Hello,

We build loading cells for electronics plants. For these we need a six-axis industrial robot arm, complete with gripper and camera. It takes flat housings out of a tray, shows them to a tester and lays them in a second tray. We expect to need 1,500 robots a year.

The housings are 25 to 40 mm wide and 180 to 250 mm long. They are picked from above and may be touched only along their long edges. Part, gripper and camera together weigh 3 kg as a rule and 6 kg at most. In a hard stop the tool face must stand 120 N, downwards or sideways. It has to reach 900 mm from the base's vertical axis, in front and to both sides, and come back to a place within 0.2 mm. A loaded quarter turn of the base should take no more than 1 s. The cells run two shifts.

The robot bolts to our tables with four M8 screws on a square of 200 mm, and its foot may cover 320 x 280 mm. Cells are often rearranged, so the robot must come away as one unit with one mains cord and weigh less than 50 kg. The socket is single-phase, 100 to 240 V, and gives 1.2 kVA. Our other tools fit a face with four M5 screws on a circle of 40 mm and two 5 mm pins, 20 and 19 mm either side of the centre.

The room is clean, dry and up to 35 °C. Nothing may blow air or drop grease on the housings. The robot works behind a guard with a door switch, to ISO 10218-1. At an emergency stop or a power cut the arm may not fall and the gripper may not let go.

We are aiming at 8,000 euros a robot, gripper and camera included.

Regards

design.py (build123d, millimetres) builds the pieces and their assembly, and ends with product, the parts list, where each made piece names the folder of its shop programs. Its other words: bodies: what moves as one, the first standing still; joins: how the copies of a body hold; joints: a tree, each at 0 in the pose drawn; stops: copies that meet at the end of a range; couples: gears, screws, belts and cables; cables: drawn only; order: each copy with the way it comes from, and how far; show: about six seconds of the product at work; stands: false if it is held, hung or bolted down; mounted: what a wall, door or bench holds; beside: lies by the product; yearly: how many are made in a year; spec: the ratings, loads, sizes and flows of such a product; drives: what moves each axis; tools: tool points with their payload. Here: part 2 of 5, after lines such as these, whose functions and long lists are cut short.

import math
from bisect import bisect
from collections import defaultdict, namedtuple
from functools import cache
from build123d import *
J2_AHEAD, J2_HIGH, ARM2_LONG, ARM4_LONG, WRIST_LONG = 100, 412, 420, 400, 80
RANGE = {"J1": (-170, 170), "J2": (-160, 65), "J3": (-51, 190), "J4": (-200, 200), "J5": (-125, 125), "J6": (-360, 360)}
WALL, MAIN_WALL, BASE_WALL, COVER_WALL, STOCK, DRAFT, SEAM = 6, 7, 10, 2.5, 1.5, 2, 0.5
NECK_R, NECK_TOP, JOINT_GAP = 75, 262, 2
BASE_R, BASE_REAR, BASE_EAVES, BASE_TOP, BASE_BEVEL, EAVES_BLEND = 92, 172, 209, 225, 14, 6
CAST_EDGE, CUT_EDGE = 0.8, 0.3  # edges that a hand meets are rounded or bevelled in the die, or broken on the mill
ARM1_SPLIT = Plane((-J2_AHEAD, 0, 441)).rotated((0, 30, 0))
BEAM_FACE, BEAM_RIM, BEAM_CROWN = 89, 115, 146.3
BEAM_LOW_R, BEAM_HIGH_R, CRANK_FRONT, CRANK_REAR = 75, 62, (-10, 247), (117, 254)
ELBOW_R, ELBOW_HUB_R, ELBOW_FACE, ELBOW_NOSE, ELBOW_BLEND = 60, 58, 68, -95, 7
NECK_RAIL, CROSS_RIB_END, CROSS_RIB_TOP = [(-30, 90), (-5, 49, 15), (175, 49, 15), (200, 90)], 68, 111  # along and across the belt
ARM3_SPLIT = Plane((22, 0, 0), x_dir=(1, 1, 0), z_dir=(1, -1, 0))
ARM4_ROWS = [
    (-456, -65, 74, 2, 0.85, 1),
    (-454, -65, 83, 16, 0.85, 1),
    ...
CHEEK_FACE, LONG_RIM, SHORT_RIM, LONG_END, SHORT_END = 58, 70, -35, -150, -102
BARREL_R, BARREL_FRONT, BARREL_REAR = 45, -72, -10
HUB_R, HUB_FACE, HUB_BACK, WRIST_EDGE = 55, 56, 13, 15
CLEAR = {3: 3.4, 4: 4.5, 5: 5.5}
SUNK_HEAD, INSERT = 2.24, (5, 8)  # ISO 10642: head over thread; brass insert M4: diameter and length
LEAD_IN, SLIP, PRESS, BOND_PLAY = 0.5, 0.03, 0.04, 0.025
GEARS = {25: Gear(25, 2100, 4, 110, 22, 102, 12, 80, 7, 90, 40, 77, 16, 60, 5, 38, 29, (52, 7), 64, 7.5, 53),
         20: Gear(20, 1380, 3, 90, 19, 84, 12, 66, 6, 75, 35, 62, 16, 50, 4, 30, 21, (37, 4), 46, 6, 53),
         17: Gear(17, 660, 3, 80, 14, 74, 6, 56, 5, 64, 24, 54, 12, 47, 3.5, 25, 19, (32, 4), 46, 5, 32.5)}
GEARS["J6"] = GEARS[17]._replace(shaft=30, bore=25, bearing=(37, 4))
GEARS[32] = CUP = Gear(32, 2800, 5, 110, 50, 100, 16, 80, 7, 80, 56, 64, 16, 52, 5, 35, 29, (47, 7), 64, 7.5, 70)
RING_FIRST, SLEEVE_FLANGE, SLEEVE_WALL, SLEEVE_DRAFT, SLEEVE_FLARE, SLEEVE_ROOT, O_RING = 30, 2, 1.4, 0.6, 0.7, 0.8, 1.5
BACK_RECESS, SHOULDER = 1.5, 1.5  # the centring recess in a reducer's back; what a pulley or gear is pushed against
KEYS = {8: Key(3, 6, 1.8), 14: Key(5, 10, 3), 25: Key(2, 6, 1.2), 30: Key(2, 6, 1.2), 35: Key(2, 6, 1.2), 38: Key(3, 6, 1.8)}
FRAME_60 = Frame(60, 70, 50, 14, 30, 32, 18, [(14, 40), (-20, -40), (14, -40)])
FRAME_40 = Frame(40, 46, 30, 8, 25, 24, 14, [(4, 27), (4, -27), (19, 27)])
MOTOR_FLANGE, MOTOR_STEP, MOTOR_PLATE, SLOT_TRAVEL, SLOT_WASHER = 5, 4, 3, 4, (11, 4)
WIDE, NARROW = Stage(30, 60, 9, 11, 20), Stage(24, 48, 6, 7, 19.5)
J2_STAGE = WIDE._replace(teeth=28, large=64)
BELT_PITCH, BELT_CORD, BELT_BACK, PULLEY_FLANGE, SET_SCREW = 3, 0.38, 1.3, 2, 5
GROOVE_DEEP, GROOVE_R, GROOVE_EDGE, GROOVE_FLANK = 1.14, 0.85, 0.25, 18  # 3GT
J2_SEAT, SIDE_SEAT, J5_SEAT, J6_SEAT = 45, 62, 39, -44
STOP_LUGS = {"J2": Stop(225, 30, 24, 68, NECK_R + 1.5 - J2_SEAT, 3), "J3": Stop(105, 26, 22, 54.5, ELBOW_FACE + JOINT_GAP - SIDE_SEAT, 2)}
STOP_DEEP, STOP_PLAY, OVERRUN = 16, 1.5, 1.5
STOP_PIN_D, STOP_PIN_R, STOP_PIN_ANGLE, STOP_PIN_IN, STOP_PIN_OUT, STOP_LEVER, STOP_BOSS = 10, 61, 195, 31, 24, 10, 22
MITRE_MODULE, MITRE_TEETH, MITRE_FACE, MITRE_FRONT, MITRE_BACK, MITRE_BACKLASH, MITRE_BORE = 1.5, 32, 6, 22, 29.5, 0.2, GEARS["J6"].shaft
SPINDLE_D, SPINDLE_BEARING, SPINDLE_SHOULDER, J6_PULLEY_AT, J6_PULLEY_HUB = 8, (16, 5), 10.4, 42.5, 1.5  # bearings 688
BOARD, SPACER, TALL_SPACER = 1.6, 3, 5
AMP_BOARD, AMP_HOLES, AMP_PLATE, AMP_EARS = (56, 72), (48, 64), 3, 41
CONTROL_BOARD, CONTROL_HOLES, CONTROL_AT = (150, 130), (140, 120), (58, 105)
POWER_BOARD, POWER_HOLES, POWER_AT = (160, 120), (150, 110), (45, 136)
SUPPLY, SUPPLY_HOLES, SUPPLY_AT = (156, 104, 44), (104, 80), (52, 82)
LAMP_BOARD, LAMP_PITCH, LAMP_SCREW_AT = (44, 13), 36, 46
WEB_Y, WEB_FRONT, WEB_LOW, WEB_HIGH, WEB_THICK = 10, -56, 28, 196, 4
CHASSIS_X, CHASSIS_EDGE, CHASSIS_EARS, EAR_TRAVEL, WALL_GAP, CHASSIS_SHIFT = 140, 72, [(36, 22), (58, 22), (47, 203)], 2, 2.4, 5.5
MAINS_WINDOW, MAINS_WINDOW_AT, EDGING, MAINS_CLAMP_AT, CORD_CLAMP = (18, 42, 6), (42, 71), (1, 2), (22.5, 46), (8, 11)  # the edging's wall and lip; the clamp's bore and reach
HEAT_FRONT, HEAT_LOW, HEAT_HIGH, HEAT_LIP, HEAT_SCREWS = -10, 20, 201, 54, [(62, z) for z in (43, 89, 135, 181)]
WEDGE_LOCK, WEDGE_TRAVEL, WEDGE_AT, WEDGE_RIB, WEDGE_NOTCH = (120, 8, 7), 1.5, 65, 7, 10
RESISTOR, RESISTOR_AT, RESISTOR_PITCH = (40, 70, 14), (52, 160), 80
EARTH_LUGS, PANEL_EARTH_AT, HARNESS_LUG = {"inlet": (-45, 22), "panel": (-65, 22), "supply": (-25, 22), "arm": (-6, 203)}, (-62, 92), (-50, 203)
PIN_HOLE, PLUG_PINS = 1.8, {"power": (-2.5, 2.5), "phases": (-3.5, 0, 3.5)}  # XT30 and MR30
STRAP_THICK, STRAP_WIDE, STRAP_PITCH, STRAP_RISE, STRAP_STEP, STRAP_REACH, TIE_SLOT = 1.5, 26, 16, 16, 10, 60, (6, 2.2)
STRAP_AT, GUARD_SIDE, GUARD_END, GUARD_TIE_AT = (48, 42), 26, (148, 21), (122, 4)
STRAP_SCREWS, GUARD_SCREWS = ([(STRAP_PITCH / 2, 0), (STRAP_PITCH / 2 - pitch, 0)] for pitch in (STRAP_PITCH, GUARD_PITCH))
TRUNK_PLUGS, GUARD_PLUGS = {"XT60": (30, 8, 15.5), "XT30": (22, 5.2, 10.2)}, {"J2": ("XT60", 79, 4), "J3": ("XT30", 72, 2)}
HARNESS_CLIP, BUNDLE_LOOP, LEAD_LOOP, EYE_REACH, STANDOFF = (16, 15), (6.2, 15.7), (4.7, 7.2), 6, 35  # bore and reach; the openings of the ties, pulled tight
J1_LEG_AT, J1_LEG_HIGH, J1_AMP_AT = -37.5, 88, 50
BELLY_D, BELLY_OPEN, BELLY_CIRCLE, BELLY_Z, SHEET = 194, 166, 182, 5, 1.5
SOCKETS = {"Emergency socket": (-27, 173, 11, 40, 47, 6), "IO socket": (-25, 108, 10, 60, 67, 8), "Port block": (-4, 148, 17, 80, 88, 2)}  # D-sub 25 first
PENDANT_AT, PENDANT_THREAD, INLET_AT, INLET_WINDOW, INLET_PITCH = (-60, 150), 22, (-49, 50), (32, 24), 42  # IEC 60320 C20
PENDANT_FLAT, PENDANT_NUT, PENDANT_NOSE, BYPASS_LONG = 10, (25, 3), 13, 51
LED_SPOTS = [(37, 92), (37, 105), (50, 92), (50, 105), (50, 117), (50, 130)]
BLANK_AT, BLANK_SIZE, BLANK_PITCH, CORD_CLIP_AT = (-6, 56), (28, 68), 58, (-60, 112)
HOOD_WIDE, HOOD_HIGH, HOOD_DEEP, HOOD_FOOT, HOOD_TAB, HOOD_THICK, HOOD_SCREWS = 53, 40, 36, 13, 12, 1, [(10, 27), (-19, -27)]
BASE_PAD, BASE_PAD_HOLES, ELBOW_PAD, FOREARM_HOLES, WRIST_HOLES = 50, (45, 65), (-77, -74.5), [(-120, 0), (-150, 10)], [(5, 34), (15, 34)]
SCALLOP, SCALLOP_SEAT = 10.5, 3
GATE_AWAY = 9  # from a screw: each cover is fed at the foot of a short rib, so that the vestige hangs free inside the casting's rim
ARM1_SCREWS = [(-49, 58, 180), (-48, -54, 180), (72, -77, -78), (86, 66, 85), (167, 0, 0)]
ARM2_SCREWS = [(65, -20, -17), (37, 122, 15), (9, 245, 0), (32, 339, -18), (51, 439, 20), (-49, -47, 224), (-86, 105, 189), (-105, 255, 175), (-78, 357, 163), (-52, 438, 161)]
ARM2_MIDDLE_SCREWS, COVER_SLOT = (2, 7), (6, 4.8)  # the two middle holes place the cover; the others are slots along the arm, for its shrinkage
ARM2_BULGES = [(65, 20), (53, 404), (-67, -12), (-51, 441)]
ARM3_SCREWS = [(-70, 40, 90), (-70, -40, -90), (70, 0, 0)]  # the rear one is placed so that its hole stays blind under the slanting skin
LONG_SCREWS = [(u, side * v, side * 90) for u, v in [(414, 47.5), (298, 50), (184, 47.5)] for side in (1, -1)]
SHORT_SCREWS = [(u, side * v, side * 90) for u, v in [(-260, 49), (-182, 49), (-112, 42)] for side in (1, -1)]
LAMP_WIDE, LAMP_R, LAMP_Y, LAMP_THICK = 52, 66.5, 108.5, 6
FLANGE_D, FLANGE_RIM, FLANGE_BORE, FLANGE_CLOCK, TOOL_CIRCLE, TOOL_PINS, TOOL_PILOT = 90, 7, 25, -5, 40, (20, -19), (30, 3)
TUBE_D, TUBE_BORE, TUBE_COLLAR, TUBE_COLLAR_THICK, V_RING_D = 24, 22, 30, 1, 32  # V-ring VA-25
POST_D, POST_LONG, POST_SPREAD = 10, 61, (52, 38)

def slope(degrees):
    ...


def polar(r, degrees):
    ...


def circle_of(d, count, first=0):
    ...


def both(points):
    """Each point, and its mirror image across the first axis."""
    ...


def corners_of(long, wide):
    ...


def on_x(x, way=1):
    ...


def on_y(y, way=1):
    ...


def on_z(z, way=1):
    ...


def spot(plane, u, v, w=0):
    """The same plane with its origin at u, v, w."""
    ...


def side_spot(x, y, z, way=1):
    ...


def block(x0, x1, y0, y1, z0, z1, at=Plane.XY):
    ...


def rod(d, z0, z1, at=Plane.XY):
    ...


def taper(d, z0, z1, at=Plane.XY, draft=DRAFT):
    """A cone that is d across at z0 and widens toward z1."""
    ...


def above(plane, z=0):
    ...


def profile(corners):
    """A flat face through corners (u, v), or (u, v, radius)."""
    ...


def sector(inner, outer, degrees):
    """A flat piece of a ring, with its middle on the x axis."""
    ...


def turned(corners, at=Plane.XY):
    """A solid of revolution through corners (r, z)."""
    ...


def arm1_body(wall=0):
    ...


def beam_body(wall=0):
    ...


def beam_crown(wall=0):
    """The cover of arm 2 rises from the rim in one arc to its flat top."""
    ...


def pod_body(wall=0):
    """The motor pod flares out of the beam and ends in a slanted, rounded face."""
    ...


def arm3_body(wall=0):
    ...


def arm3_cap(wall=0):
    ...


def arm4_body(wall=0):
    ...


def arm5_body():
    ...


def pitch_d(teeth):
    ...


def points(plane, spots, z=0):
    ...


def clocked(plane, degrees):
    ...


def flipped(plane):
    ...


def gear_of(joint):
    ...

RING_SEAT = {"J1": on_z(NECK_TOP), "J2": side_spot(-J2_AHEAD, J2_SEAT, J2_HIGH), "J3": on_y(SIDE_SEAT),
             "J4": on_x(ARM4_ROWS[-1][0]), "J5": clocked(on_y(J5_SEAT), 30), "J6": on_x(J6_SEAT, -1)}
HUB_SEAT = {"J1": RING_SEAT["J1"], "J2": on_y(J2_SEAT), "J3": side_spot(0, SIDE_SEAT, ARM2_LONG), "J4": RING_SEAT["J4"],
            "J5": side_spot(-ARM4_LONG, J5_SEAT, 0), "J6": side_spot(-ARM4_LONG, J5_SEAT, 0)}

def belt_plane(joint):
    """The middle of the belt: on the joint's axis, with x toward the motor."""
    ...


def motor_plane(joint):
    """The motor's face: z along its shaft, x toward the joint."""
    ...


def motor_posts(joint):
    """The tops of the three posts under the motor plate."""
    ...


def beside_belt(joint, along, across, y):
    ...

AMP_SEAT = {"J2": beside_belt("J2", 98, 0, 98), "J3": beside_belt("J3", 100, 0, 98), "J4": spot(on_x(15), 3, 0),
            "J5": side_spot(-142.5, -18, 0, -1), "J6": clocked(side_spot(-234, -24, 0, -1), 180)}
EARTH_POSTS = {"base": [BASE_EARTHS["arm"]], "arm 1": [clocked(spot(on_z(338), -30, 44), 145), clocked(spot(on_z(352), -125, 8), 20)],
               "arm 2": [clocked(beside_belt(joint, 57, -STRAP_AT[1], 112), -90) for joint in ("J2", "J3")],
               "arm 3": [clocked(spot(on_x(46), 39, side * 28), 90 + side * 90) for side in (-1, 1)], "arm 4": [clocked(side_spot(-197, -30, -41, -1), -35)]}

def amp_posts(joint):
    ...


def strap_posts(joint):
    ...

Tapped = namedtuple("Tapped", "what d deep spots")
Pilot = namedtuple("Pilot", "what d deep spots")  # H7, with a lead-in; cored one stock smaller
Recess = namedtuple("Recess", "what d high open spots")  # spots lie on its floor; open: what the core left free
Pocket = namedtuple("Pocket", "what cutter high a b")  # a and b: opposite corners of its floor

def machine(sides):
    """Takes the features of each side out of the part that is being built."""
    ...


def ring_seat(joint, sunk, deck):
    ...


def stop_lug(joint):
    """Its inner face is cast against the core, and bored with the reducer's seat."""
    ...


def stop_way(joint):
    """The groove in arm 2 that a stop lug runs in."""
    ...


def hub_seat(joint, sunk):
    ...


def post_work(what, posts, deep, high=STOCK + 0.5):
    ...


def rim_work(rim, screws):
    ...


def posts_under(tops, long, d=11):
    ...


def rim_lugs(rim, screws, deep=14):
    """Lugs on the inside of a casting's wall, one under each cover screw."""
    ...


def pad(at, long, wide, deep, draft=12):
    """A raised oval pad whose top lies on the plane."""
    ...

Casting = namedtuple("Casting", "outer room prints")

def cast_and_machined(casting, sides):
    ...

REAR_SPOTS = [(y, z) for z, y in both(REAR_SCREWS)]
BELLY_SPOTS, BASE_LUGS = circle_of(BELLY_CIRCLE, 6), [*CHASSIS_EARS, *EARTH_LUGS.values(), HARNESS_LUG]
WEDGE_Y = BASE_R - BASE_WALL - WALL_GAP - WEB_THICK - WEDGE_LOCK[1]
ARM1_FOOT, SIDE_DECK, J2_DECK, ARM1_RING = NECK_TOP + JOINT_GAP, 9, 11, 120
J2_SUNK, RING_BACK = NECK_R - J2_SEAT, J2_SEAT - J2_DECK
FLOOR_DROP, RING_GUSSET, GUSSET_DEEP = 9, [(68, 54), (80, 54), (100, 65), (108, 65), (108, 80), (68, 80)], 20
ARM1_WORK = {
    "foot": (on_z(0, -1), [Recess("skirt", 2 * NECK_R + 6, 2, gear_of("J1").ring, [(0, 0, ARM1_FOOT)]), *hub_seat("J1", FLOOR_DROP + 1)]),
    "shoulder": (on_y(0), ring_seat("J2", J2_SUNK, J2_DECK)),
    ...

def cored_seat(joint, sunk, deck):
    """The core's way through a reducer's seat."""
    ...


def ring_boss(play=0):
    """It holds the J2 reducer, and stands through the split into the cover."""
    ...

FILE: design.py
def pin_lug():
    """The lug in arm 1's skirt; its hollow flanks fit the stop pin."""
    half = 180 - RANGE["J1"][1] - OVERRUN
    with BuildPart() as lug:
        with BuildSketch(clocked(on_z(NECK_TOP + STOP_LEVER), STOP_PIN_ANGLE - 180)):
            add(sector(gear_of("J1").ring / 2 + 2, NECK_R, 2 * half))
            with Locations(*both([polar(STOP_PIN_R, half)])):
                Circle(STOP_PIN_D / 2, mode=Mode.SUBTRACT)
            with Locations(*both([polar(STOP_PIN_R + STOP_PLAY, half)])):
                Circle(STOP_PIN_D / 2, mode=Mode.SUBTRACT)
        extrude(amount=gear_of("J1").high - STOP_LEVER)
    return lug.part


@cache
def arm1_casting():
    gear = gear_of("J1")
    floor, ring = NECK_TOP + gear.high, ring_boss()
    with BuildPart() as room:
        add(arm1_body(MAIN_WALL))
        add(above(ARM1_SPLIT, 40), mode=Mode.SUBTRACT)
        extrude(arm1_body(MAIN_WALL) & ARM1_SPLIT.offset(-STOCK) * profile([(125, -90), (200, -90), (200, 90), (125, 90)]), 5, both=True)  # blunts the rim at the back
        add(turned([(gear.hub_pilot / 2 - STOCK, floor - STOCK), (gear.hub / 2, floor - STOCK), (gear.hub / 2, floor - FLOOR_DROP), (130, floor - FLOOR_DROP), (130, floor + gear.wall - 0.5),
                    (gear.hub / 2 - 2, floor + gear.wall - 0.5), (gear.hub / 2 - 2.5, floor + gear.wall + STOCK), (gear.hub_pilot / 2 - STOCK, floor + gear.wall + STOCK)]), mode=Mode.SUBTRACT)
        add(ring, mode=Mode.SUBTRACT)
        extrude(ARM1_SPLIT.offset(4) * profile(RING_GUSSET), -GUSSET_DEEP - 4, mode=Mode.SUBTRACT)
        add(pin_lug(), mode=Mode.SUBTRACT)
        add(posts_under(motor_posts("J1") + strap_posts("J1") + EARTH_POSTS["arm 1"], 33), mode=Mode.SUBTRACT)
        add(rim_lugs(ARM1_SPLIT, ARM1_SCREWS), mode=Mode.SUBTRACT)
    return Casting(arm1_body() + stop_lug("J2"), room.part, [block(-85, 205, -110, 95, STOCK, 70, ARM1_SPLIT) - ring, rod(2 * NECK_R + 20, ARM1_FOOT - 25, ARM1_FOOT - STOCK), cored_seat("J2", J2_SUNK, J2_DECK)])


def make_arm_1():
    return cast_and_machined(arm1_casting(), ARM1_WORK)


# ================================================================ arm 2
ARM2_RIM, STOP_ROOF = on_y(BEAM_RIM), J2_SEAT + CUP.high + CUP.wall + STOCK
LAMP_SEAT, TRUNK_POST = side_spot(0, LAMP_Y, ARM2_LONG), clocked(side_spot(92, 112, 211), -90)
LAMP_POSTS = [spot(LAMP_SEAT, side * LAMP_PITCH / 2, LAMP_SCREW_AT) for side in (1, -1)]
ARM2_WORK = {
    "joint side": (on_y(0, -1), hub_seat("J2", STOCK + 0.5) + hub_seat("J3", 13)),
    "cover side": (on_y(0), [Pocket("cover rim", 63, 2, (-150, BEAM_RIM, -110), (180, BEAM_RIM, 520)),
                             Pocket("lamp notch", 6, 9, (-LAMP_WIDE / 2 - 0.3, LAMP_Y, ARM2_LONG + 36), (LAMP_WIDE / 2 + 0.3, LAMP_Y, ARM2_LONG + 72)),
                             *post_work("motor posts", motor_posts("J2") + motor_posts("J3"), 16.5), *post_work("amplifier posts", amp_posts("J2") + amp_posts("J3"), 5.3),
                             *post_work("guard, clip and earth posts", [*strap_posts("J2"), *strap_posts("J3"), TRUNK_POST, *EARTH_POSTS["arm 2"]], 12),
                             Tapped("lamp screws", 3, 6, [p.origin for p in LAMP_POSTS]), rim_work(ARM2_RIM, ARM2_SCREWS)])}


@cache
def arm2_casting():
    floor, hubs = BEAM_FACE + MAIN_WALL, {"J2": BEAM_LOW_R - 2.5, "J3": ELBOW_HUB_R}
    with BuildPart() as outer:
        add(beam_body())
        add(pod_body())
        for joint, r in hubs.items():
            add(taper(2 * r, STOP_LUGS[joint].mouth, BEAM_FACE - HUB_SEAT[joint].origin.Y + 1, HUB_SEAT[joint]))
        add([taper(24, -14, STOCK - 0.05, spot(ARM2_RIM, u - math.copysign(4, u), v), 4) for u, v in ARM2_BULGES])
    with BuildPart() as pod:
        add(pod_body(MAIN_WALL))
        add(above(on_y(BEAM_FACE - 4)), mode=Mode.SUBTRACT)
        for joint in hubs:
            extrude(motor_plane(joint).offset(-20) * profile([(-48, -34, 5), (44, -34, 12), (44, 34, 12), (-48, 34, 5)]), 16)
        add(rod(26, -20, -4, spot(motor_plane("J2"), -49, -22)))  # blunts the tongue between the two motor windows
    with BuildPart() as room:
        add(beam_body(MAIN_WALL))
        add(pod.part)
        wells = []
        for joint in hubs:
            gear, seat = gear_of(joint), HUB_SEAT[joint]
            wide, narrow, step, top, throat = gear.ring / 2 + 2.5, gear.hub / 2, gear.ring_high + gear.screw + 2, gear.high + gear.wall, gear.hub_pilot / 2 - STOCK
            if gear != CUP:
                add(turned([(0, 0), (wide + WALL, 0), (wide + WALL, step + WALL, 3), (narrow + 7, step + WALL), (narrow + 7, top - 0.5, 3), (gear.hub_circle / 2 + 4.5, top - 0.5),
                            (gear.hub_circle / 2 + 4, top + STOCK), (0, top + STOCK)], seat), mode=Mode.SUBTRACT)
            wells.append(turned([(0, -15), (wide, -15), (wide, step, 1.5), (narrow, step), (narrow, gear.high - STOCK), (throat, gear.high - STOCK), (throat, top + 4), (0, top + 4)], seat))
            wells.append(stop_way(joint))
            bed = beside_belt(joint, 0, 0, floor - 1)
            add(block(narrow + 2, CROSS_RIB_END, -60, 60, 0, CROSS_RIB_TOP - floor + 1, bed), mode=Mode.SUBTRACT)
            for side in (1, -1):
                extrude(bed * profile([(u, side * v, *r) for u, v, *r in NECK_RAIL]), BEAM_RIM - floor + 5, mode=Mode.SUBTRACT)
            add(posts_under(motor_posts(joint), 22) + posts_under(amp_posts(joint), 8) + posts_under(strap_posts(joint), 20), mode=Mode.SUBTRACT)
        deck = rod(2 * (BEAM_LOW_R - 1), floor - 1, STOP_ROOF, on_y(0))
        add(deck - block(CROSS_RIB_END - 0.5, 100, -100, 100, -30, 0, belt_plane("J2")), mode=Mode.SUBTRACT)  # over J2's ring and stop groove it ties the hub to walls and rails
        add(posts_under(LAMP_POSTS, 16, 8) + posts_under([TRUNK_POST, *EARTH_POSTS["arm 2"]], 20), mode=Mode.SUBTRACT)
        add(rim_lugs(ARM2_RIM, ARM2_SCREWS, BEAM_RIM - floor + 1), mode=Mode.SUBTRACT)
    return Casting(outer.part, room.part, [block(-100, 140, BEAM_RIM + STOCK - 0.1, BEAM_RIM + 30, -100, 505), *wells])


def make_arm_2():
    return cast_and_machined(arm2_casting(), ARM2_WORK)


# ================================================================ arm 3
BULKHEAD_AHEAD = 5  # the bulkhead that carries the forearm stands this far ahead of the J4 hub's seat
ARM3_WORK = {
    "elbow": (on_y(0), [Pocket("gate stub", 16, STOP_DEEP + 5, (-ELBOW_HUB_R - 18, ELBOW_FACE, -24), (-26, ELBOW_FACE, 24)), *ring_seat("J3", ELBOW_FACE - SIDE_SEAT, SIDE_DECK)]),
    "nose": (on_x(0, -1), hub_seat("J4", BULKHEAD_AHEAD + 1)),
    "inside": (on_x(0), [*post_work("motor posts", motor_posts("J4"), 12.5), *post_work("amplifier and earth posts", amp_posts("J4") + EARTH_POSTS["arm 3"], 10.5)]),
    "pad": (on_y(0, -1), [Tapped("accessory holes", 4, 7, [(*ELBOW_PAD, z) for z in (-10, 10)])]),
    "rim": (ARM3_SPLIT, [Pocket("cover rim", 50, 2, *points(ARM3_SPLIT, [(-170, -85), (115, 85)])), rim_work(ARM3_SPLIT, ARM3_SCREWS)])}


@cache
def arm3_casting():
    gear, seat = gear_of("J4"), HUB_SEAT["J4"]
    with BuildPart() as outer:
        add(arm3_body())
        add(rod(2 * ELBOW_HUB_R, 12, ELBOW_FACE, on_y(0)))
        fillet(outer.edges(Select.NEW), ELBOW_BLEND)
        add(stop_lug("J3"))
        add(pad(clocked(side_spot(*ELBOW_PAD, 0, -1), 90), 32, 11, 9, 5))
    with BuildPart() as room:
        add(arm3_body(WALL))
        add(rod(2 * (ELBOW_HUB_R - WALL), 2, SIDE_SEAT, on_y(0)))
        add(rod(2 * ELBOW_HUB_R - 4, SIDE_SEAT - SIDE_DECK, 80, on_y(0)), mode=Mode.SUBTRACT)
        throat, back = gear.hub_pilot / 2 - STOCK, gear.high + gear.wall
        add(turned([(throat, gear.high - STOCK), (gear.hub / 2, gear.high - STOCK), (gear.hub / 2, gear.high - BULKHEAD_AHEAD), (100, gear.high - BULKHEAD_AHEAD), (100, back - 0.3),
                    (gear.hub / 2 - 0.5, back - 0.3), (gear.hub / 2 - 1, back + STOCK), (throat, back + STOCK)], seat), mode=Mode.SUBTRACT)
        add(posts_under(motor_posts("J4"), 26) + posts_under(amp_posts("J4") + EARTH_POSTS["arm 3"], 5, 10), mode=Mode.SUBTRACT)
        for top in EARTH_POSTS["arm 3"]:
            add(rim_lugs(top.offset(-4.5), [(0, 0, -90)], 11), mode=Mode.SUBTRACT)
        add(rim_lugs(AMP_SEAT["J4"].offset(-4.5), [(0, side * AMP_EARS, side * 90) for side in (1, -1)], 11), mode=Mode.SUBTRACT)
        add(rim_lugs(ARM3_SPLIT, ARM3_SCREWS), mode=Mode.SUBTRACT)
    return Casting(outer.part, room.part, [block(-135, 125, -75, 75, STOCK, 42, ARM3_SPLIT), rod(2 * ELBOW_R + 16, ELBOW_NOSE - 25, ELBOW_NOSE + 0.1, on_x(0)),
                                           rod(2 * ELBOW_HUB_R + 12, ELBOW_FACE, ELBOW_FACE + 30, on_y(0)) - stop_lug("J3"), cored_seat("J3", ELBOW_FACE - SIDE_SEAT, SIDE_DECK)])


def make_arm_3():
    return cast_and_machined(arm3_casting(), ARM3_WORK)


# ================================================================ arm 4
LONG_PLANE, SHORT_PLANE, ARM4_TAIL, TAIL_DECK, ARM4_PAD = on_y(LONG_RIM), on_y(SHORT_RIM, -1), ARM4_ROWS[-1][0], 10, ARM4_ROWS[-1][3] + 1
CHEEK_LEDGE = (-392, -280)  # wide rims carry the wrist's moment from the cheek into the box
ARM4_WORK = {
    "belt side": (on_y(0), [Pocket("long cover rim", 50, 5, (-520, LONG_RIM, -125), (LONG_END, LONG_RIM, 90)),
                            *post_work("motor posts", motor_posts("J5") + motor_posts("J6"), 12.5), rim_work(LONG_PLANE, LONG_SCREWS)]),
    "free side": (on_y(0, -1), [Pocket("step behind the short cover", 50, 26, (SHORT_END - 55, SHORT_RIM, -115), (SHORT_END, SHORT_RIM, 115)),
                                Pocket("short cover rim", 50, 2, (-340, SHORT_RIM, -90), (SHORT_END - 10, SHORT_RIM, 90)), *hub_seat("J5", 6),
                                *post_work("amplifier and earth posts", amp_posts("J5") + amp_posts("J6") + EARTH_POSTS["arm 4"], 10.5, 18), rim_work(SHORT_PLANE, SHORT_SCREWS)]),
    "tail": (on_x(0), [Recess("tail face", gear_of("J4").ring + 8, 2, gear_of("J4").ring_pilot - 2 * STOCK, [(ARM4_TAIL, 0, 0)]), *ring_seat("J4", 0, TAIL_DECK)]),
    "top": (Plane.XY, [Tapped("accessory holes", 4, 9, points(on_z(ARM4_PAD), both(FOREARM_HOLES)))])}


@cache
def arm4_casting():
    gear, seat = gear_of("J5"), HUB_SEAT["J5"]
    throat, back = gear.hub_pilot / 2 - STOCK, gear.high + gear.wall
    with BuildPart() as outer:
        add(arm4_body())
        chamfer([e for e in outer.edges() if abs(e.center().Y - CHEEK_FACE) < 0.1 and abs(e.center().Z) > 1], CAST_EDGE)
        add(rod(gear.ring + 4, -2, STOCK, RING_SEAT["J4"]))
        for x, y in FOREARM_HOLES:
            add(pad(clocked(spot(on_z(ARM4_PAD), x, 0), 90), 2 * y + 12, 12, 4))
    with BuildPart() as room:
        add(arm4_body(WALL))
        add(above(on_x(ARM4_TAIL - TAIL_DECK)), mode=Mode.SUBTRACT)
        add(turned([(0, gear.high - 4), (gear.hub / 2 + 7, gear.high - 4), (gear.hub / 2 + 7, back - 0.5, 2), (gear.hub / 2 - 0.5, back - 0.5), (gear.hub / 2 - 1, back + STOCK), (0, back + STOCK)], seat), mode=Mode.SUBTRACT)
        for top in motor_posts("J5") + amp_posts("J5") + motor_posts("J6") + amp_posts("J6") + EARTH_POSTS["arm 4"]:
            add(block(0, 40, -2.5, 2.5, -15, -1, Plane(top.origin, x_dir=(0, 0, top.origin.Z), z_dir=top.z_dir)), mode=Mode.SUBTRACT)  # rib to the wall
            add(posts_under([top], 17), mode=Mode.SUBTRACT)
        add(rim_lugs(LONG_PLANE, LONG_SCREWS) + rim_lugs(SHORT_PLANE, SHORT_SCREWS), mode=Mode.SUBTRACT)
        add([block(*CHEEK_LEDGE, CHEEK_FACE + WALL - 1, LONG_RIM + 3, *sorted((side * 43, side * 70))) for side in (1, -1)], mode=Mode.SUBTRACT)
    well = turned([(0, -5), (gear.hub / 2, -5), (gear.hub / 2, gear.high - STOCK), (throat, gear.high - STOCK), (throat, back + 6), (0, back + 6)], seat)
    return Casting(outer.part, room.part, [block(-475, LONG_END - STOCK, LONG_RIM + STOCK, 110, -72, 72), block(-300, SHORT_END - STOCK, -80, SHORT_RIM - STOCK, -72, 72),
                                           well, rod(gear.ring_pilot - 2 * STOCK, -TAIL_DECK - 3, 25, RING_SEAT["J4"])])


def make_arm_4():
    return cast_and_machined(arm4_casting(), ARM4_WORK)


# ================================================================ arm 5
WRIST_DECK, WRIST_PAD, WRIST_BOSS, TUBE_STOP = 8, HUB_BACK - 1, 11.5, on_x(BARREL_REAR - WALL + 0.5, -1)
ARM5_WORK = {
    "hub": (on_y(0), [Recess("hub face", 2 * HUB_R + 4, 2, gear_of("J5").ring - 4, [(0, HUB_FACE, 0)]), *ring_seat("J5", HUB_FACE - J5_SEAT, WRIST_DECK)]),
    "barrel": (on_x(0, -1), [Recess("barrel face", 2 * BARREL_R + 4, 2, gear_of("J6").ring - 4, [(BARREL_FRONT, 0, 0)]), *ring_seat("J6", J6_SEAT - BARREL_FRONT, WRIST_DECK + 3),
                             Recess("collar seat", V_RING_D + 1, 2, TUBE_D - 2 * STOCK, [TUBE_STOP.origin]), Pilot("tube seat", TUBE_D, WALL, [TUBE_STOP.origin])]),
    "back": (on_y(0, -1), [Tapped("accessory holes", 4, 7, [(x, WRIST_PAD, z) for x, z in both(WRIST_HOLES)])])}


@cache
def arm5_casting():
    barrel, spread = on_x(0, -1), WRIST_HOLES[1][0] - WRIST_HOLES[0][0]
    pads = both([(WRIST_HOLES[0][0] + spread / 2, WRIST_HOLES[0][1])])
    with BuildPart() as outer:
        add(arm5_body())
        add([pad(side_spot(x, WRIST_PAD, z, -1), spread + 9, 9, 4, 15) for x, z in pads])
    with BuildPart() as room:
        add(turned([(0, HUB_BACK + 4.5), (HUB_R - WALL, HUB_BACK + 5.5, WRIST_EDGE - WALL), (HUB_R - WALL, J5_SEAT - WRIST_DECK), (0, J5_SEAT - WRIST_DECK)], on_y(0)))
        add(turned([(0, WALL + 1 - BARREL_REAR), (34, WALL + 1 - BARREL_REAR, 8), (34, -J6_SEAT), (0, -J6_SEAT)], barrel))
        add(above(barrel, -J6_SEAT - WRIST_DECK - 3), mode=Mode.SUBTRACT)
        add([pad(side_spot(x, WRIST_PAD + WRIST_BOSS, z), spread + 9, 9, 8) for x, z in pads], mode=Mode.SUBTRACT)  # bosses keep the accessory holes out of the grease
    return Casting(outer.part, room.part, [rod(2 * HUB_R + 12, HUB_FACE + STOCK - 0.1, HUB_FACE + 28, on_y(0)), rod(2 * BARREL_R + 12, STOCK - 0.1 - BARREL_FRONT, 28 - BARREL_FRONT, barrel),
                                           cored_seat("J5", HUB_FACE - J5_SEAT, WRIST_DECK), cored_seat("J6", J6_SEAT - BARREL_FRONT, WRIST_DECK + 3), rod(TUBE_D - 2 * STOCK, -6, 20, barrel)])


def make_arm_5():
    return cast_and_machined(arm5_casting(), ARM5_WORK)


# ================================================================ covers
# A cover is what lies of its outer body above the rim and before the end, less the room, with a scallop at each screw.
Cover = namedtuple("Cover", "outer inner rim screws gate end slotted", defaults=[None, ()])  # gate and slotted: numbers of screws


def scallops(cover, grow=0):
    """The hollows for the screw heads, or with grow the walls round them."""
    low, high, out = -1 if grow else SCALLOP_SEAT, 62, []
    for u, v, way in cover.screws:
        plane, wires = clocked(spot(cover.rim, u, v), way), []
        for z in (low, high):
            r = SCALLOP / 2 + grow + (z - SCALLOP_SEAT) * slope(DRAFT)
            wires.append(plane.offset(z) * profile([(-r, -r, r - 0.3), (30, -r), (30, r), (-r, r, r - 0.3)]).outer_wire())
        out.append(Solid.make_loft(wires, ruled=True))
    return out


def gate_foot(cover):
    """The gate's place on the rim; x points at its screw."""
    u, v, way = cover.screws[cover.gate]
    return spot(clocked(spot(cover.rim, u, v), way), -GATE_AWAY, 0)


def gate_rib(cover):
    wires = []
    for z in (-1, 62):
        r = COVER_WALL / 2 + z * slope(1)
        wires.append(gate_foot(cover).offset(z) * profile([(-r, -r, r - 0.2), (4, -r), (4, r), (-r, r, r - 0.2)]).outer_wire())
    return Solid.make_loft(wires, ruled=True)


def cover_room(cover):
    with BuildPart() as room:
        add(cover.inner)
        add(above(flipped(cover.rim), 0.5), mode=Mode.SUBTRACT)
        add(scallops(cover, COVER_WALL - 0.5), mode=Mode.SUBTRACT)
        fillet([e for e in room.edges(Select.NEW) if cover.rim.to_local_coords(e.center()).Z > 0], COVER_WALL / 2)
        add(gate_rib(cover), mode=Mode.SUBTRACT)
    return room.solids().sort_by(SortBy.VOLUME)[-1]


def cover_holes(cover, top=SCALLOP_SEAT + 1):
    with BuildSketch(mode=Mode.PRIVATE) as slot:
        SlotOverall(*COVER_SLOT, rotation=90)
    places = [spot(cover.rim, u, v, -1) for u, v, way in cover.screws]
    return [Solid.extrude(at * slot.face(), at.z_dir * (top + 1)) if k in cover.slotted else rod(CLEAR[4], 0, top + 1, at) for k, at in enumerate(places)]


def moulded(cover):
    with BuildPart() as part:
        add(cover.outer)
        add(above(flipped(cover.rim)), mode=Mode.SUBTRACT)
        if cover.end:
            add(above(on_x(cover.end)), mode=Mode.SUBTRACT)
        add(scallops(cover), mode=Mode.SUBTRACT)
        add(cover_room(cover), mode=Mode.SUBTRACT)
        add(cover_holes(cover), mode=Mode.SUBTRACT)
    return part.part


def arm1_cover():
    return Cover(arm1_body() - ring_boss(1), arm1_body(COVER_WALL), ARM1_SPLIT, ARM1_SCREWS, 4)


def arm2_cover():
    return Cover(beam_crown(), beam_crown(COVER_WALL), ARM2_RIM, ARM2_SCREWS, ARM2_MIDDLE_SCREWS[1], slotted=[k for k in range(len(ARM2_SCREWS)) if k not in ARM2_MIDDLE_SCREWS])


def arm3_cover():
    return Cover(arm3_cap(), arm3_cap(COVER_WALL), ARM3_SPLIT, ARM3_SCREWS, 2)


def long_cover():
    return Cover(arm4_body(), arm4_body(COVER_WALL), LONG_PLANE, LONG_SCREWS, 2, LONG_END - SEAM)


def short_cover():
    return Cover(arm4_body(), arm4_body(COVER_WALL), SHORT_PLANE, SHORT_SCREWS, 2, SHORT_END - SEAM)


def make_arm_1_cover():
    return moulded(arm1_cover())


def make_arm_2_cover():
    return moulded(arm2_cover())


def make_arm_3_cover():
    return moulded(arm3_cover())


def make_arm_4_long_cover():
    return moulded(long_cover())


def make_arm_4_short_cover():
    return moulded(short_cover())


# ================================================================ sheet metal
Fold = namedtuple("Fold", "plane path thick")  # the middle line of a strip with square bends of one thickness inside
J1_PLATE_FOLD = Fold(Plane.XZ, [(31, MOTOR_PLATE / 2), (J1_LEG_AT, MOTOR_PLATE / 2), (J1_LEG_AT, -J1_LEG_HIGH)], MOTOR_PLATE)
CHASSIS_Y = BASE_R - BASE_WALL - WALL_GAP - WEB_THICK / 2
CHASSIS_FOLD = Fold(Plane.XY, [(WEB_FRONT, WEB_Y + WEB_THICK / 2), (CHASSIS_X + WEB_THICK / 2, WEB_Y + WEB_THICK / 2), (CHASSIS_X + WEB_THICK / 2, CHASSIS_EDGE)], WEB_THICK)
HEAT_FOLD = Fold(Plane.XY, [(HEAT_FRONT, CHASSIS_Y), (CHASSIS_X - WEB_THICK / 2, CHASSIS_Y), (CHASSIS_X - WEB_THICK / 2, HEAT_LIP)], WEB_THICK)

STRAP_FOLD = Fold(Plane.YZ, [(y, z + STRAP_THICK / 2) for y, z in ((6, 0), (-STRAP_STEP, 0), (-STRAP_STEP, STRAP_RISE), (-STRAP_REACH, STRAP_RISE))], STRAP_THICK)
GUARD_FOLD = STRAP_FOLD._replace(path=[*STRAP_FOLD.path[:-1], (-STRAP_AT[1] - GUARD_SIDE - 2, STRAP_RISE + STRAP_THICK / 2)])
HOOD_HALF = [(HOOD_HIGH / 2 + HOOD_FOOT, HOOD_THICK / 2), ((HOOD_HIGH - HOOD_THICK) / 2, HOOD_THICK / 2), ((HOOD_HIGH - HOOD_THICK) / 2, HOOD_DEEP - HOOD_THICK / 2)]
HOOD_FOLD = Fold(Plane.YZ, HOOD_HALF + [(-y, z) for y, z in HOOD_HALF[::-1]], HOOD_THICK)
PANEL = on_x(BASE_REAR)
CONTROL_SEAT, POWER_SEAT = side_spot(CONTROL_AT[0], WEB_Y, CONTROL_AT[1], -1), side_spot(POWER_AT[0], WEB_Y + WEB_THICK, POWER_AT[1])
SUPPLY_SEAT, RESISTOR_SEAT = (clocked(side_spot(x, CHASSIS_Y - WEB_THICK / 2, z, -1), turn) for (x, z), turn in ((SUPPLY_AT, 0), (RESISTOR_AT, 90)))


def folded(fold, low, high):
    path, sides = [Vector(p) for p in fold.path], []
    runs = [(b - a).normalized() for a, b in zip(path, path[1:])]
    lefts = [Vector(-r.Y, r.X) * (fold.thick / 2) for r in runs]
    for side in (1, -1):
        bends = [(*tuple(p + (a + b) * side)[:2], fold.thick * (1 if a.cross(b).Z * side > 0 else 2)) for p, a, b in zip(path[1:], lefts, lefts[1:])]
        sides += [tuple(path[0] + lefts[0] * side)[:2], *bends, tuple(path[-1] + lefts[-1] * side)[:2]][::side]
    return Solid.extrude(fold.plane.offset(low) * profile(sides), fold.plane.z_dir * (high - low))


def through(d, spots, at=Plane.XY, deep=5):
    """Plain holes, and threads at their major diameter, in the part that is being built."""
    add([rod(d, -deep, deep, spot(at, u, v)) for u, v in spots], mode=Mode.SUBTRACT)


def pair(pitch, u=0, v=0):
    return [(u, v + pitch / 2), (u, v - pitch / 2)]


def motor_screw(frame):
    return 4 if frame.side == 60 else 3


def motor_cutouts(frame):
    with BuildSketch() as cuts:
        Circle(frame.pilot / 2 + 0.15)
        with Locations(*frame.slots):
            SlotCenterToCenter(SLOT_TRAVEL, CLEAR[4])
        with PolarLocations(frame.circle / 2, 4, 45):
            Circle((CLEAR[4] if frame == FRAME_60 else motor_screw(frame)) / 2)
    return cuts.sketch


def make_motor_plate(frame):
    plan = {60: [(-30, -47, 4), (24, -47, 4), (31, -30, 4), (31, 30, 4), (24, 47, 4), (4, 47, 4), (-14, 31, 8), (-30, 31, 4)],
            40: [(-21, -21, 3), (-3, -32.5, 4), (12, -32.5, 4), (21, -21, 3), (21, 14, 4), (27, 21, 3), (27, 32.5, 4), (-3, 32.5, 4), (-21, 21, 3)]}[frame.side]
    with BuildPart() as part:
        extrude(profile(plan), MOTOR_PLATE)
        extrude(motor_cutouts(frame), MOTOR_PLATE, mode=Mode.SUBTRACT)
    return part.part


J1_AMP_SEAT = Plane((J1_LEG_AT - MOTOR_PLATE / 2, 0, -J1_AMP_AT), x_dir=(0, 1, 0), z_dir=(-1, 0, 0))


def make_j1_motor_plate():
    with BuildPart() as part:
        add(folded(J1_PLATE_FOLD, -50, 50))
        plan = [(-45, -30), (-29, -30, 2), (-29, -47, 4), (24, -47, 4), (30.5, -30, 4), (30.5, 30, 4), (24, 47, 4), (4, 47, 4), (-14, 30, 8), (-45, 30)]
        extrude(profile(plan), J1_LEG_HIGH + 1, both=True, mode=Mode.INTERSECT)
        extrude(motor_cutouts(FRAME_60), MOTOR_PLATE, mode=Mode.SUBTRACT)
        through(3, corners_of(*AMP_HOLES), J1_AMP_SEAT)
    return part.part


def make_amplifier_plate():
    (wide, long), ear = AMP_BOARD, AMP_EARS + 5
    half = [(wide / 2 + 0.5, long / 2 + 0.5, 3), (12, long / 2 + 0.5, 3), (4, ear, 3), (-4, ear, 3), (-12, long / 2 + 0.5, 3), (-wide / 2 - 0.5, long / 2 + 0.5, 3)]
    with BuildPart() as part:
        extrude(profile(half + [(-u, -v, r) for u, v, r in half]), AMP_PLATE)
        through(3, corners_of(*AMP_HOLES))
        through(CLEAR[4], pair(2 * AMP_EARS))
    return part.part


def on_deck(along, across):
    """A place on top of a cable plate or belt guard."""
    return spot(on_z(STRAP_RISE + STRAP_THICK), along - STRAP_AT[0], across - STRAP_AT[1])


def cut_tie_slots(place, wide):
    with BuildSketch(on_deck(*place)) as slots:
        with Locations(*pair(wide + TIE_SLOT[1])):
            SlotOverall(*TIE_SLOT)
    extrude(slots.sketch, -STRAP_THICK, mode=Mode.SUBTRACT)


def make_cable_plate():
    with BuildPart() as part:
        add(folded(STRAP_FOLD, -STRAP_WIDE / 2, STRAP_WIDE / 2))
        through(CLEAR[4], STRAP_SCREWS)
        cut_tie_slots((STRAP_AT[0], 0), BUNDLE_LOOP[1])
    return part.part


def make_belt_guard():
    """Every lead that crosses the belt lies on it."""
    half, middle, end = STRAP_WIDE / 2, -STRAP_AT[1], GUARD_END[0] - STRAP_AT[0]
    plan = [(-half - 1, 10), (half, 10), (half, middle + GUARD_SIDE, 2), (end, middle + GUARD_END[1], 5), (end, middle - GUARD_END[1], 5), (-half - 1, middle - GUARD_SIDE - 2)]
    with BuildPart() as part:
        add(folded(GUARD_FOLD, -half, end + 1))
        extrude(profile(plan), STRAP_RISE + STRAP_THICK, mode=Mode.INTERSECT)
        through(CLEAR[4], GUARD_SCREWS)
        for place in ((STRAP_AT[0], 0), GUARD_TIE_AT):
            cut_tie_slots(place, BUNDLE_LOOP[1])
        for kind, *place in GUARD_PLUGS.values():
            cut_tie_slots(place, TRUNK_PLUGS[kind][2])
    return part.part


def make_controller_plate():
    flange = on_x(CHASSIS_X)
    with BuildPart() as part:
        add(folded(CHASSIS_FOLD, WEB_LOW, WEB_HIGH))
        with BuildSketch(flange):
            with Locations(*[(y, z + math.copysign(5, 100 - z)) for y, z in CHASSIS_EARS]):
                RectangleRounded(14, 23, 4)
        extrude(amount=WEB_THICK)
        with BuildSketch(flange):
            with Locations(MAINS_WINDOW_AT):
                RectangleRounded(*MAINS_WINDOW)
            with Locations((CHASSIS_EDGE, HEAT_HIGH)):
                RectangleRounded(2 * (CHASSIS_EDGE - WEDGE_Y + 1), 2 * WEDGE_NOTCH, 2)  # lets the upper wedge lock pass
            with Locations(*CHASSIS_EARS):
                SlotCenterToCenter(EAR_TRAVEL, CLEAR[4])
        extrude(amount=WEB_THICK, mode=Mode.SUBTRACT)
        through(CLEAR[4], HEAT_SCREWS, flange)
        through(3, [MAINS_CLAMP_AT], flange)
        through(3, corners_of(*CONTROL_HOLES), CONTROL_SEAT)
        through(3, corners_of(*POWER_HOLES), POWER_SEAT)
    return part.part


def make_heat_plate():
    """It carries the supply and the braking resistor flat against the wall of the base."""
    back, head = flipped(SUPPLY_SEAT).offset(WEB_THICK), 4 * SUNK_HEAD / 2
    with BuildPart() as part:
        add(folded(HEAT_FOLD, HEAT_LOW, HEAT_HIGH))
        add([block(WEDGE_AT + WEDGE_LOCK[0] / 2 + 2, BASE_REAR, 0, BASE_R, z - WEDGE_NOTCH, z + WEDGE_NOTCH) for z in (HEAT_LOW, HEAT_HIGH)], mode=Mode.SUBTRACT)
        through(4, HEAT_SCREWS, on_x(CHASSIS_X))
        through(3, pair(RESISTOR_PITCH), RESISTOR_SEAT)
        through(CLEAR[4], corners_of(*SUPPLY_HOLES), SUPPLY_SEAT)
        add([turned([(0, 0), (head, 0), (0, -head)], spot(back, u, v)) for u, v in corners_of(*SUPPLY_HOLES)], mode=Mode.SUBTRACT)
    return part.part


CLINCH_SHANK = 4.2
PANEL_NUTS = pair(BLANK_PITCH, *BLANK_AT) + [(INLET_AT[0] + u, INLET_AT[1] + v) for u, v in HOOD_SCREWS] + [CORD_CLIP_AT]


def make_connector_plate():
    edge = BASE_R - 2
    with BuildPart() as part:
        half = [(edge, 5, 3), (edge, BASE_EAVES, 6), (edge - 11, BASE_TOP - 5, 6)]
        extrude(profile(half + [(-u, v, r) for u, v, r in half[::-1]]), SHEET)
        with BuildSketch():
            for y, z, wide, high, pitch, nose in SOCKETS.values():
                with Locations((y, z)):
                    RectangleRounded(wide + 0.4, high + 0.4, 1)
                    with Locations(*pair(pitch)):
                        Circle(CLEAR[3] / 2)
            with Locations(INLET_AT):
                RectangleRounded(INLET_WINDOW[0] + 0.4, INLET_WINDOW[1] + 0.4, 1)
                with PolarLocations(INLET_PITCH / 2, 2):
                    Circle(CLEAR[3] / 2)
            with Locations(BLANK_AT):
                RectangleRounded(BLANK_SIZE[0] - 10, BLANK_PITCH - 12, 2)
            with Locations(PENDANT_AT):
                Circle(PENDANT_THREAD / 2 + 0.2)
                with Locations((0, PENDANT_FLAT + 0.2)):
                    Rectangle(PENDANT_THREAD, 2, align=(Align.CENTER, Align.MIN), mode=Mode.SUBTRACT)  # the flat keeps the socket from turning
            with Locations(*REAR_SPOTS, *LED_SPOTS):
                Circle(CLEAR[4] / 2)
        extrude(amount=SHEET, mode=Mode.SUBTRACT)
        through(CLINCH_SHANK, PANEL_NUTS)
        through(4, [PANEL_EARTH_AT])  # flush earth stud
    return part.part


def make_slot_blank():
    with BuildPart() as part:
        with BuildSketch():
            RectangleRounded(*BLANK_SIZE, 2)
        extrude(amount=SHEET)
        through(CLEAR[3], pair(BLANK_PITCH))
    return part.part


def make_power_cable_cover():
    with BuildPart() as part:
        add(folded(HOOD_FOLD, -HOOD_WIDE / 2, HOOD_WIDE / 2))
        for u, v in HOOD_SCREWS:  # each foot is a tab round its screw
            add([block(*sorted((u + side * HOOD_TAB / 2, side * HOOD_WIDE)), *sorted((0, 2 * v)), 0, 3 * HOOD_THICK) for side in (1, -1)], mode=Mode.SUBTRACT)
        through(CLEAR[3], HOOD_SCREWS)
    return part.part


def make_bottom_plate():
    with BuildPart() as part:
        with BuildSketch():
            Circle(BELLY_D / 2)
        extrude(amount=SHEET)
        through(CLEAR[4], BELLY_SPOTS)
    return part.part


def make_soft_sheet(long, wide, thick):
    with BuildPart() as part:
        with BuildSketch():
            RectangleRounded(long, wide, SHEET_CORNER)
        extrude(amount=thick)
    return part.part


AMP_SHEET, WALL_SHEET, SHEET_CORNER = (38, 18, 3.5), (110, 170, 3), 2  # free sizes: squeezed by 14 and 20 %


def buffer_holes(joint):
    """They give a buffer room to bulge."""
    stop = STOP_LUGS[joint]
    middle = (gear_of(joint).ring / 2 + stop.r) / 2
    return [taper(stop.hole, stop.hole, STOP_DEEP + 1, spot(Plane.XY, *polar(middle, k * stop.buffer / 4)), 0.5) for k in (-1, 0, 1)]


def make_stop_buffer(joint):
    stop = STOP_LUGS[joint]
    with BuildPart() as part:
        loft([on_z(z) * sector(gear_of(joint).ring / 2 + 0.8 + less, stop.r - 0.2 - less, stop.buffer - 2 * math.degrees(less / stop.r))
              for z, less in ((0, STOP_DEEP * slope(1)), (STOP_DEEP, 0))], ruled=True)
        add(buffer_holes(joint), mode=Mode.SUBTRACT)
    return part.part


def make_lamp_lens():
    with BuildPart() as part:
        with BuildSketch():
            Circle(LAMP_R)
            with Locations((0, LAMP_SCREW_AT + 13)):
                RectangleRounded(LAMP_WIDE, 40, 3, mode=Mode.INTERSECT)
            with Locations((0, LAMP_SCREW_AT + 1)):
                RectangleRounded(24, 10, 2, mode=Mode.SUBTRACT)  # room for the LEDs
        extrude(amount=LAMP_THICK)
        through(CLEAR[3], both([(LAMP_SCREW_AT, LAMP_PITCH / 2)]), clocked(Plane.XY, 90), 8)
    return part.part


def make_board(size, holes, pins=()):
    with BuildPart() as part:
        with BuildSketch():
            Rectangle(*size)
        extrude(amount=BOARD)
        through(3.2, corners_of(*holes))
        if pins:
            through(PIN_HOLE, pins)
    return part.part


# ================================================================ turned and toothed pieces
def tip_d(teeth):
    return pitch_d(teeth) - 2 * BELT_CORD


def gap_half_angle(r, module, teeth, backlash=0):
    """Half the angle of the gap between two involute teeth of 20 degrees, at radius r."""
    involute, pressure = lambda a: math.tan(a) - a, math.radians(20)
    base = module * teeth / 2 * math.cos(pressure)
    return math.degrees((math.pi / 2 + backlash / module) / teeth - involute(pressure) + involute(math.acos(min(base / r, 1))))


def toothed(teeth):
    """Round 3GT grooves between lands with rounded edges."""
    r, vee = tip_d(teeth) / 2, GROOVE_DEEP - GROOVE_R + GROOVE_R / math.sin(math.radians(GROOVE_FLANK))
    half = math.degrees(vee * slope(GROOVE_FLANK) / r)
    return profile([(*polar(radius, k * 360 / teeth + turn), blend) for k in range(teeth) for radius, turn, blend in ((r, -half, GROOVE_EDGE), (r - vee, 0, GROOVE_R), (r, half, GROOVE_EDGE))])


def motor_hub(stage):
    return stage.reach - stage.wide / 2 - MOTOR_STEP


# Bought with finished bore, keyway and two set screws. hub: diameter, and its length under the teeth
Pulley = namedtuple("Pulley", "stage teeth bore hub set_screw", defaults=((0, 0), 3))
PULLEYS = {"Pulley 60 bore 38": Pulley(WIDE, 60, GEARS[25].shaft), "Pulley 60 bore 30": Pulley(WIDE, 60, GEARS[20].shaft),
           "Pulley 48 bore 25": Pulley(NARROW, 48, GEARS[17].shaft), "Pulley 48 bore 8": Pulley(NARROW, 48, SPINDLE_D, (SPINDLE_SHOULDER, J6_PULLEY_HUB)),
           "Pulley 30": Pulley(WIDE, 30, FRAME_60.shaft, (26, motor_hub(WIDE)), 4), "Pulley 24": Pulley(NARROW, 24, FRAME_40.shaft, (20, motor_hub(NARROW))),
           "Pulley 64 bore 35": Pulley(J2_STAGE, J2_STAGE.large, CUP.shaft), "Pulley 28": Pulley(J2_STAGE, J2_STAGE.teeth, FRAME_60.shaft, (26, motor_hub(J2_STAGE)), 4)}


def bore_line(d, low, high, edge=0.3):
    """The corners of a bore with a lead-in at each end, from high down to low."""
    return [(d / 2 + edge, high), (d / 2, high - edge), (d / 2, low + edge), (d / 2 + edge, low)]


def rim_line(d, low, high, edge=0.3):
    """The corners of an outer diameter with both edges broken, from low up to high."""
    return [(d / 2 - edge, low), (d / 2, low + edge), (d / 2, high - edge), (d / 2 - edge, high)]


def lathe(corners):
    """Revolves the corners (r, z) into the part that is being built."""
    revolve(Plane.XZ * profile(corners), Axis.Z)


def is_flanged(pulley):
    return pulley.teeth == pulley.stage.teeth


def key_middle(pulley):
    """Key and set screws lie in a motor pulley's hub, and under the teeth of a large one."""
    return KEYS[pulley.bore].long / 2 + 0.5 - pulley.hub[1] if is_flanged(pulley) else pulley.stage.wide / 2


def radial(r, z, degrees=0):
    """The plane that looks outward at this radius and height."""
    return Plane((*polar(r, degrees), z), x_dir=(0, 0, 1), z_dir=(*polar(1, degrees), 0))


def key_floor(shaft, z):
    return radial(shaft / 2 - KEYS[shaft].deep, z)


def cut_key_seat(shaft, z):
    with BuildSketch(key_floor(shaft, z)) as seat:
        SlotOverall(KEYS[shaft].long, KEYS[shaft].side)
    extrude(seat.sketch, KEYS[shaft].side, mode=Mode.SUBTRACT)


def make_key(key):
    with BuildPart() as part:
        with BuildSketch():
            SlotOverall(key.long, key.side)
        extrude(amount=key.side)
    return part.part


def set_screw_tips(pulley):
    """One bears on the key, the other on the shaft."""
    key, z = KEYS[pulley.bore], key_middle(pulley)
    return [key_floor(pulley.bore, z).offset(key.side), radial(pulley.bore / 2, z, 90)]


def make_pulley(pulley):
    (hub, under), wide, tip, key = pulley.hub, pulley.stage.wide, tip_d(pulley.teeth) / 2, KEYS[pulley.bore]
    top = wide + PULLEY_FLANGE * is_flanged(pulley)
    with BuildPart() as part:
        extrude(toothed(pulley.teeth), wide)
        if is_flanged(pulley):
            add([turned([(0, 0), (tip + 0.2, 0), (tip + 2.5, 0.5), (tip + 2.5, 1.5), (tip + 2, PULLEY_FLANGE), (0, PULLEY_FLANGE)], side) for side in (on_z(0, -1), on_z(wide))])
        if hub:
            lathe([(0, -under), *rim_line(hub, -under, 0)[:2], (hub / 2, 0), (0, 0)])
        add(turned([(0, top), *bore_line(pulley.bore, -under, top), (0, -under)]), mode=Mode.SUBTRACT)
        add(block(0, pulley.bore / 2 - key.deep + key.side + 0.2, -key.side / 2, key.side / 2, -under, top), mode=Mode.SUBTRACT)
        add([rod(pulley.set_screw, -0.5, tip, at) for at in set_screw_tips(pulley)], mode=Mode.SUBTRACT)
    return part.part


def back_pilot(gear):
    return gear.sleeve_circle - 8


def sleeve_lines(gear, end):
    """From its flange on the reducer's back (z = 0) through the hollow shaft; the root is rounded, and both mouths are flared for the cables."""
    flange, tube, long = gear.sleeve_circle + 8, gear.bore - 1, gear.ring_pilot_high + gear.pulley_at + end
    tip = tube - 2 * long * slope(SLEEVE_DRAFT)
    return ([*rim_line(flange, -SLEEVE_FLANGE, 0), (tube / 2, 0, SLEEVE_ROOT), *rim_line(tip, 0, long)[2:]],
            [*bore_line(tip - 2 * SLEEVE_WALL, 0, long, SLEEVE_FLARE)[:2], (tube / 2 - SLEEVE_WALL, -SLEEVE_FLANGE, SLEEVE_ROOT + SLEEVE_WALL)])


SLEEVES = {25: sleeve_lines(GEARS[25], WIDE.wide + 1), 20: sleeve_lines(GEARS[20], WIDE.wide + 1), 17: sleeve_lines(GEARS[17], NARROW.wide + 2), 32: sleeve_lines(CUP, J2_STAGE.wide + 1)}
CARRIER_LONG = GEARS[17].ring_pilot_high + J6_PULLEY_AT - J6_PULLEY_HUB
CARRIER_SPIGOT, CARRIER_TUBE, CARRIER_BORE = (back_pilot(GEARS[17]) - SLIP, BACK_RECESS - 0.2), GEARS[17].bore - 0.6, 14
CARRIER_LINES = ([*rim_line(GEARS[17].sleeve_circle + 8, -SLEEVE_FLANGE, 0), (CARRIER_SPIGOT[0] / 2, 0), *rim_line(CARRIER_SPIGOT[0], 0, CARRIER_SPIGOT[1])[2:],
                  (CARRIER_TUBE / 2, CARRIER_SPIGOT[1]), *rim_line(CARRIER_TUBE, 0, CARRIER_LONG)[2:]],
                 [*bore_line(SPINDLE_BEARING[0], 0, CARRIER_LONG)[:2], (SPINDLE_BEARING[0] / 2, CARRIER_LONG - SPINDLE_BEARING[1]), (CARRIER_BORE / 2, CARRIER_LONG - SPINDLE_BEARING[1]),
                  (CARRIER_BORE / 2, SPINDLE_BEARING[1] - SLEEVE_FLANGE), (SPINDLE_BEARING[0] / 2, SPINDLE_BEARING[1] - SLEEVE_FLANGE), *bore_line(SPINDLE_BEARING[0], -SLEEVE_FLANGE, 0)[2:]])
SPINDLE_STEP, SPINDLE_END = J5_SEAT - GEARS[17].ring_pilot_high - SLEEVE_FLANGE, J5_SEAT + J6_PULLEY_AT + NARROW.wide
SPINDLE_COLLAR = MITRE_BORE + 2 * SHOULDER
SPINDLE_LINE = [*rim_line(MITRE_BORE, MITRE_FRONT, 0, LEAD_IN)[:2], (MITRE_BORE / 2, MITRE_BACK), (SPINDLE_COLLAR / 2, MITRE_BACK), (SPINDLE_COLLAR / 2, MITRE_BACK + SHOULDER),
                (SPINDLE_SHOULDER / 2, MITRE_BACK + SHOULDER), (SPINDLE_SHOULDER / 2, SPINDLE_STEP),
                (SPINDLE_D / 2, SPINDLE_STEP), *rim_line(SPINDLE_D, 0, SPINDLE_END, LEAD_IN)[2:]]
TUBE_LONG = WRIST_LONG + TUBE_STOP.origin.X - TOOL_PILOT[1] - 0.5
TUBE_LINES = ([*rim_line(TUBE_D - 2 * SLIP, -4, 0)[:2], (TUBE_D / 2 - SLIP, 0), *rim_line(TUBE_COLLAR, 0, TUBE_COLLAR_THICK, 0.2), (TUBE_D / 2, TUBE_COLLAR_THICK), *rim_line(TUBE_D, 0, TUBE_LONG)[2:]],
              bore_line(TUBE_BORE, -4, TUBE_LONG))
WASHER_LINES = rim_line(SLOT_WASHER[0], 0, SLOT_WASHER[1]), [(CLEAR[4] / 2, SLOT_WASHER[1]), (CLEAR[4] / 2, 0)]


def make_ring(lines):
    with BuildPart() as part:
        lathe([*lines[0], *lines[1]])
    return part.part


def make_sleeve(lines, gear):
    with BuildPart() as part:
        lathe([*lines[0], *lines[1]])
        through(CLEAR[3], circle_of(gear.sleeve_circle, 3))
    return part.part


SPINDLE_KEY, SPINDLE_KEY_FLOOR = KEYS[SPINDLE_D], key_floor(SPINDLE_D, SPINDLE_END - NARROW.wide / 2)
SPINDLE_WORK = {"key seat": (SPINDLE_KEY_FLOOR, [Pocket("key seat", 2, SPINDLE_KEY.deep, *points(SPINDLE_KEY_FLOOR, [(-SPINDLE_KEY.long / 2, -SPINDLE_KEY.side / 2), (SPINDLE_KEY.long, SPINDLE_KEY.side / 2)]))])}


def make_bevel_shaft():
    with BuildPart() as part:
        lathe([(0, MITRE_FRONT), *SPINDLE_LINE, (0, SPINDLE_END)])
        machine(SPINDLE_WORK)
    return part.part


def make_v_ring():
    """As fitted: it grips the wrist tube, and its lip is bent back against the face of the J6 mitre gear."""
    r, lip, high = TUBE_D / 2, V_RING_D / 2, MITRE_FRONT + TUBE_STOP.origin.X - TUBE_COLLAR_THICK + 0.2
    with BuildPart() as part:
        lathe([(r - 0.4, 0), (lip - 1, 0), (lip, 3), (r + 1.6, 3), (lip + 0.3, high - 0.7), (lip, high), (r + 0.5, 3.4), (r - 0.4, 3.4)])
    return part.part


def make_mitre_gear(bore=MITRE_BORE - PRESS):
    """Straight teeth whose cone has its tip at the origin."""
    r = MITRE_MODULE * MITRE_TEETH / 2
    cone, up = r * math.sqrt(2), MITRE_MODULE / math.sqrt(2)
    toe = 1 - MITRE_FACE / cone
    flank = [polar(cone + k * MITRE_MODULE, gap_half_angle(cone + k * MITRE_MODULE, MITRE_MODULE, MITRE_TEETH * math.sqrt(2), MITRE_BACKLASH)) for k in (-1.2, 0, 1.5)]

    def gap(size):
        left, right = ([Vector(u / math.sqrt(2), side * v, 2 * r - u / math.sqrt(2)) * size for u, v in flank] for side in (1, -1))
        return Wire([Edge.make_three_point_arc(*left), Edge.make_line(left[2], right[2]), Edge.make_three_point_arc(*right[::-1]), Edge.make_line(right[0], left[0])])

    with BuildPart() as part:
        lathe([(2 * r * toe - MITRE_FRONT, MITRE_FRONT), ((r + up) * toe, (r - up) * toe), (r + up, r - up), (r + up + 0.1, MITRE_BACK), *bore_line(bore, MITRE_FRONT, MITRE_BACK)])
        cutter = Solid.make_loft([gap(toe - 0.06), gap(1.16)], ruled=True)
        add([Rot(0, 0, k * 360 / MITRE_TEETH) * cutter for k in range(MITRE_TEETH)], mode=Mode.SUBTRACT)
    return part.part


# ================================================================ tool flange and tooling
FLANGE_HIGH = WRIST_LONG + J6_SEAT - GEARS[17].high
FLANGE_LINES = ([*rim_line(FLANGE_D, 0, FLANGE_RIM, 0.8), (GEARS[17].hub / 2, FLANGE_RIM), *rim_line(GEARS[17].hub, 0, FLANGE_HIGH)[2:]],
                [*bore_line(GEARS[17].hub_pilot, 0, FLANGE_HIGH)[:2], (GEARS[17].hub_pilot / 2, 8), (FLANGE_BORE / 2, 8), (FLANGE_BORE / 2, TOOL_PILOT[1]),
                 (TOOL_PILOT[0] / 2, TOOL_PILOT[1]), *bore_line(TOOL_PILOT[0], 0, 0)[2:]])
FLANGE_SCREWS, TOOL_SCREWS, POST_SPOTS = circle_of(GEARS[17].hub_circle, GEARS[17].hub_count, -FLANGE_CLOCK), circle_of(TOOL_CIRCLE, 4, 45), corners_of(*POST_SPREAD)
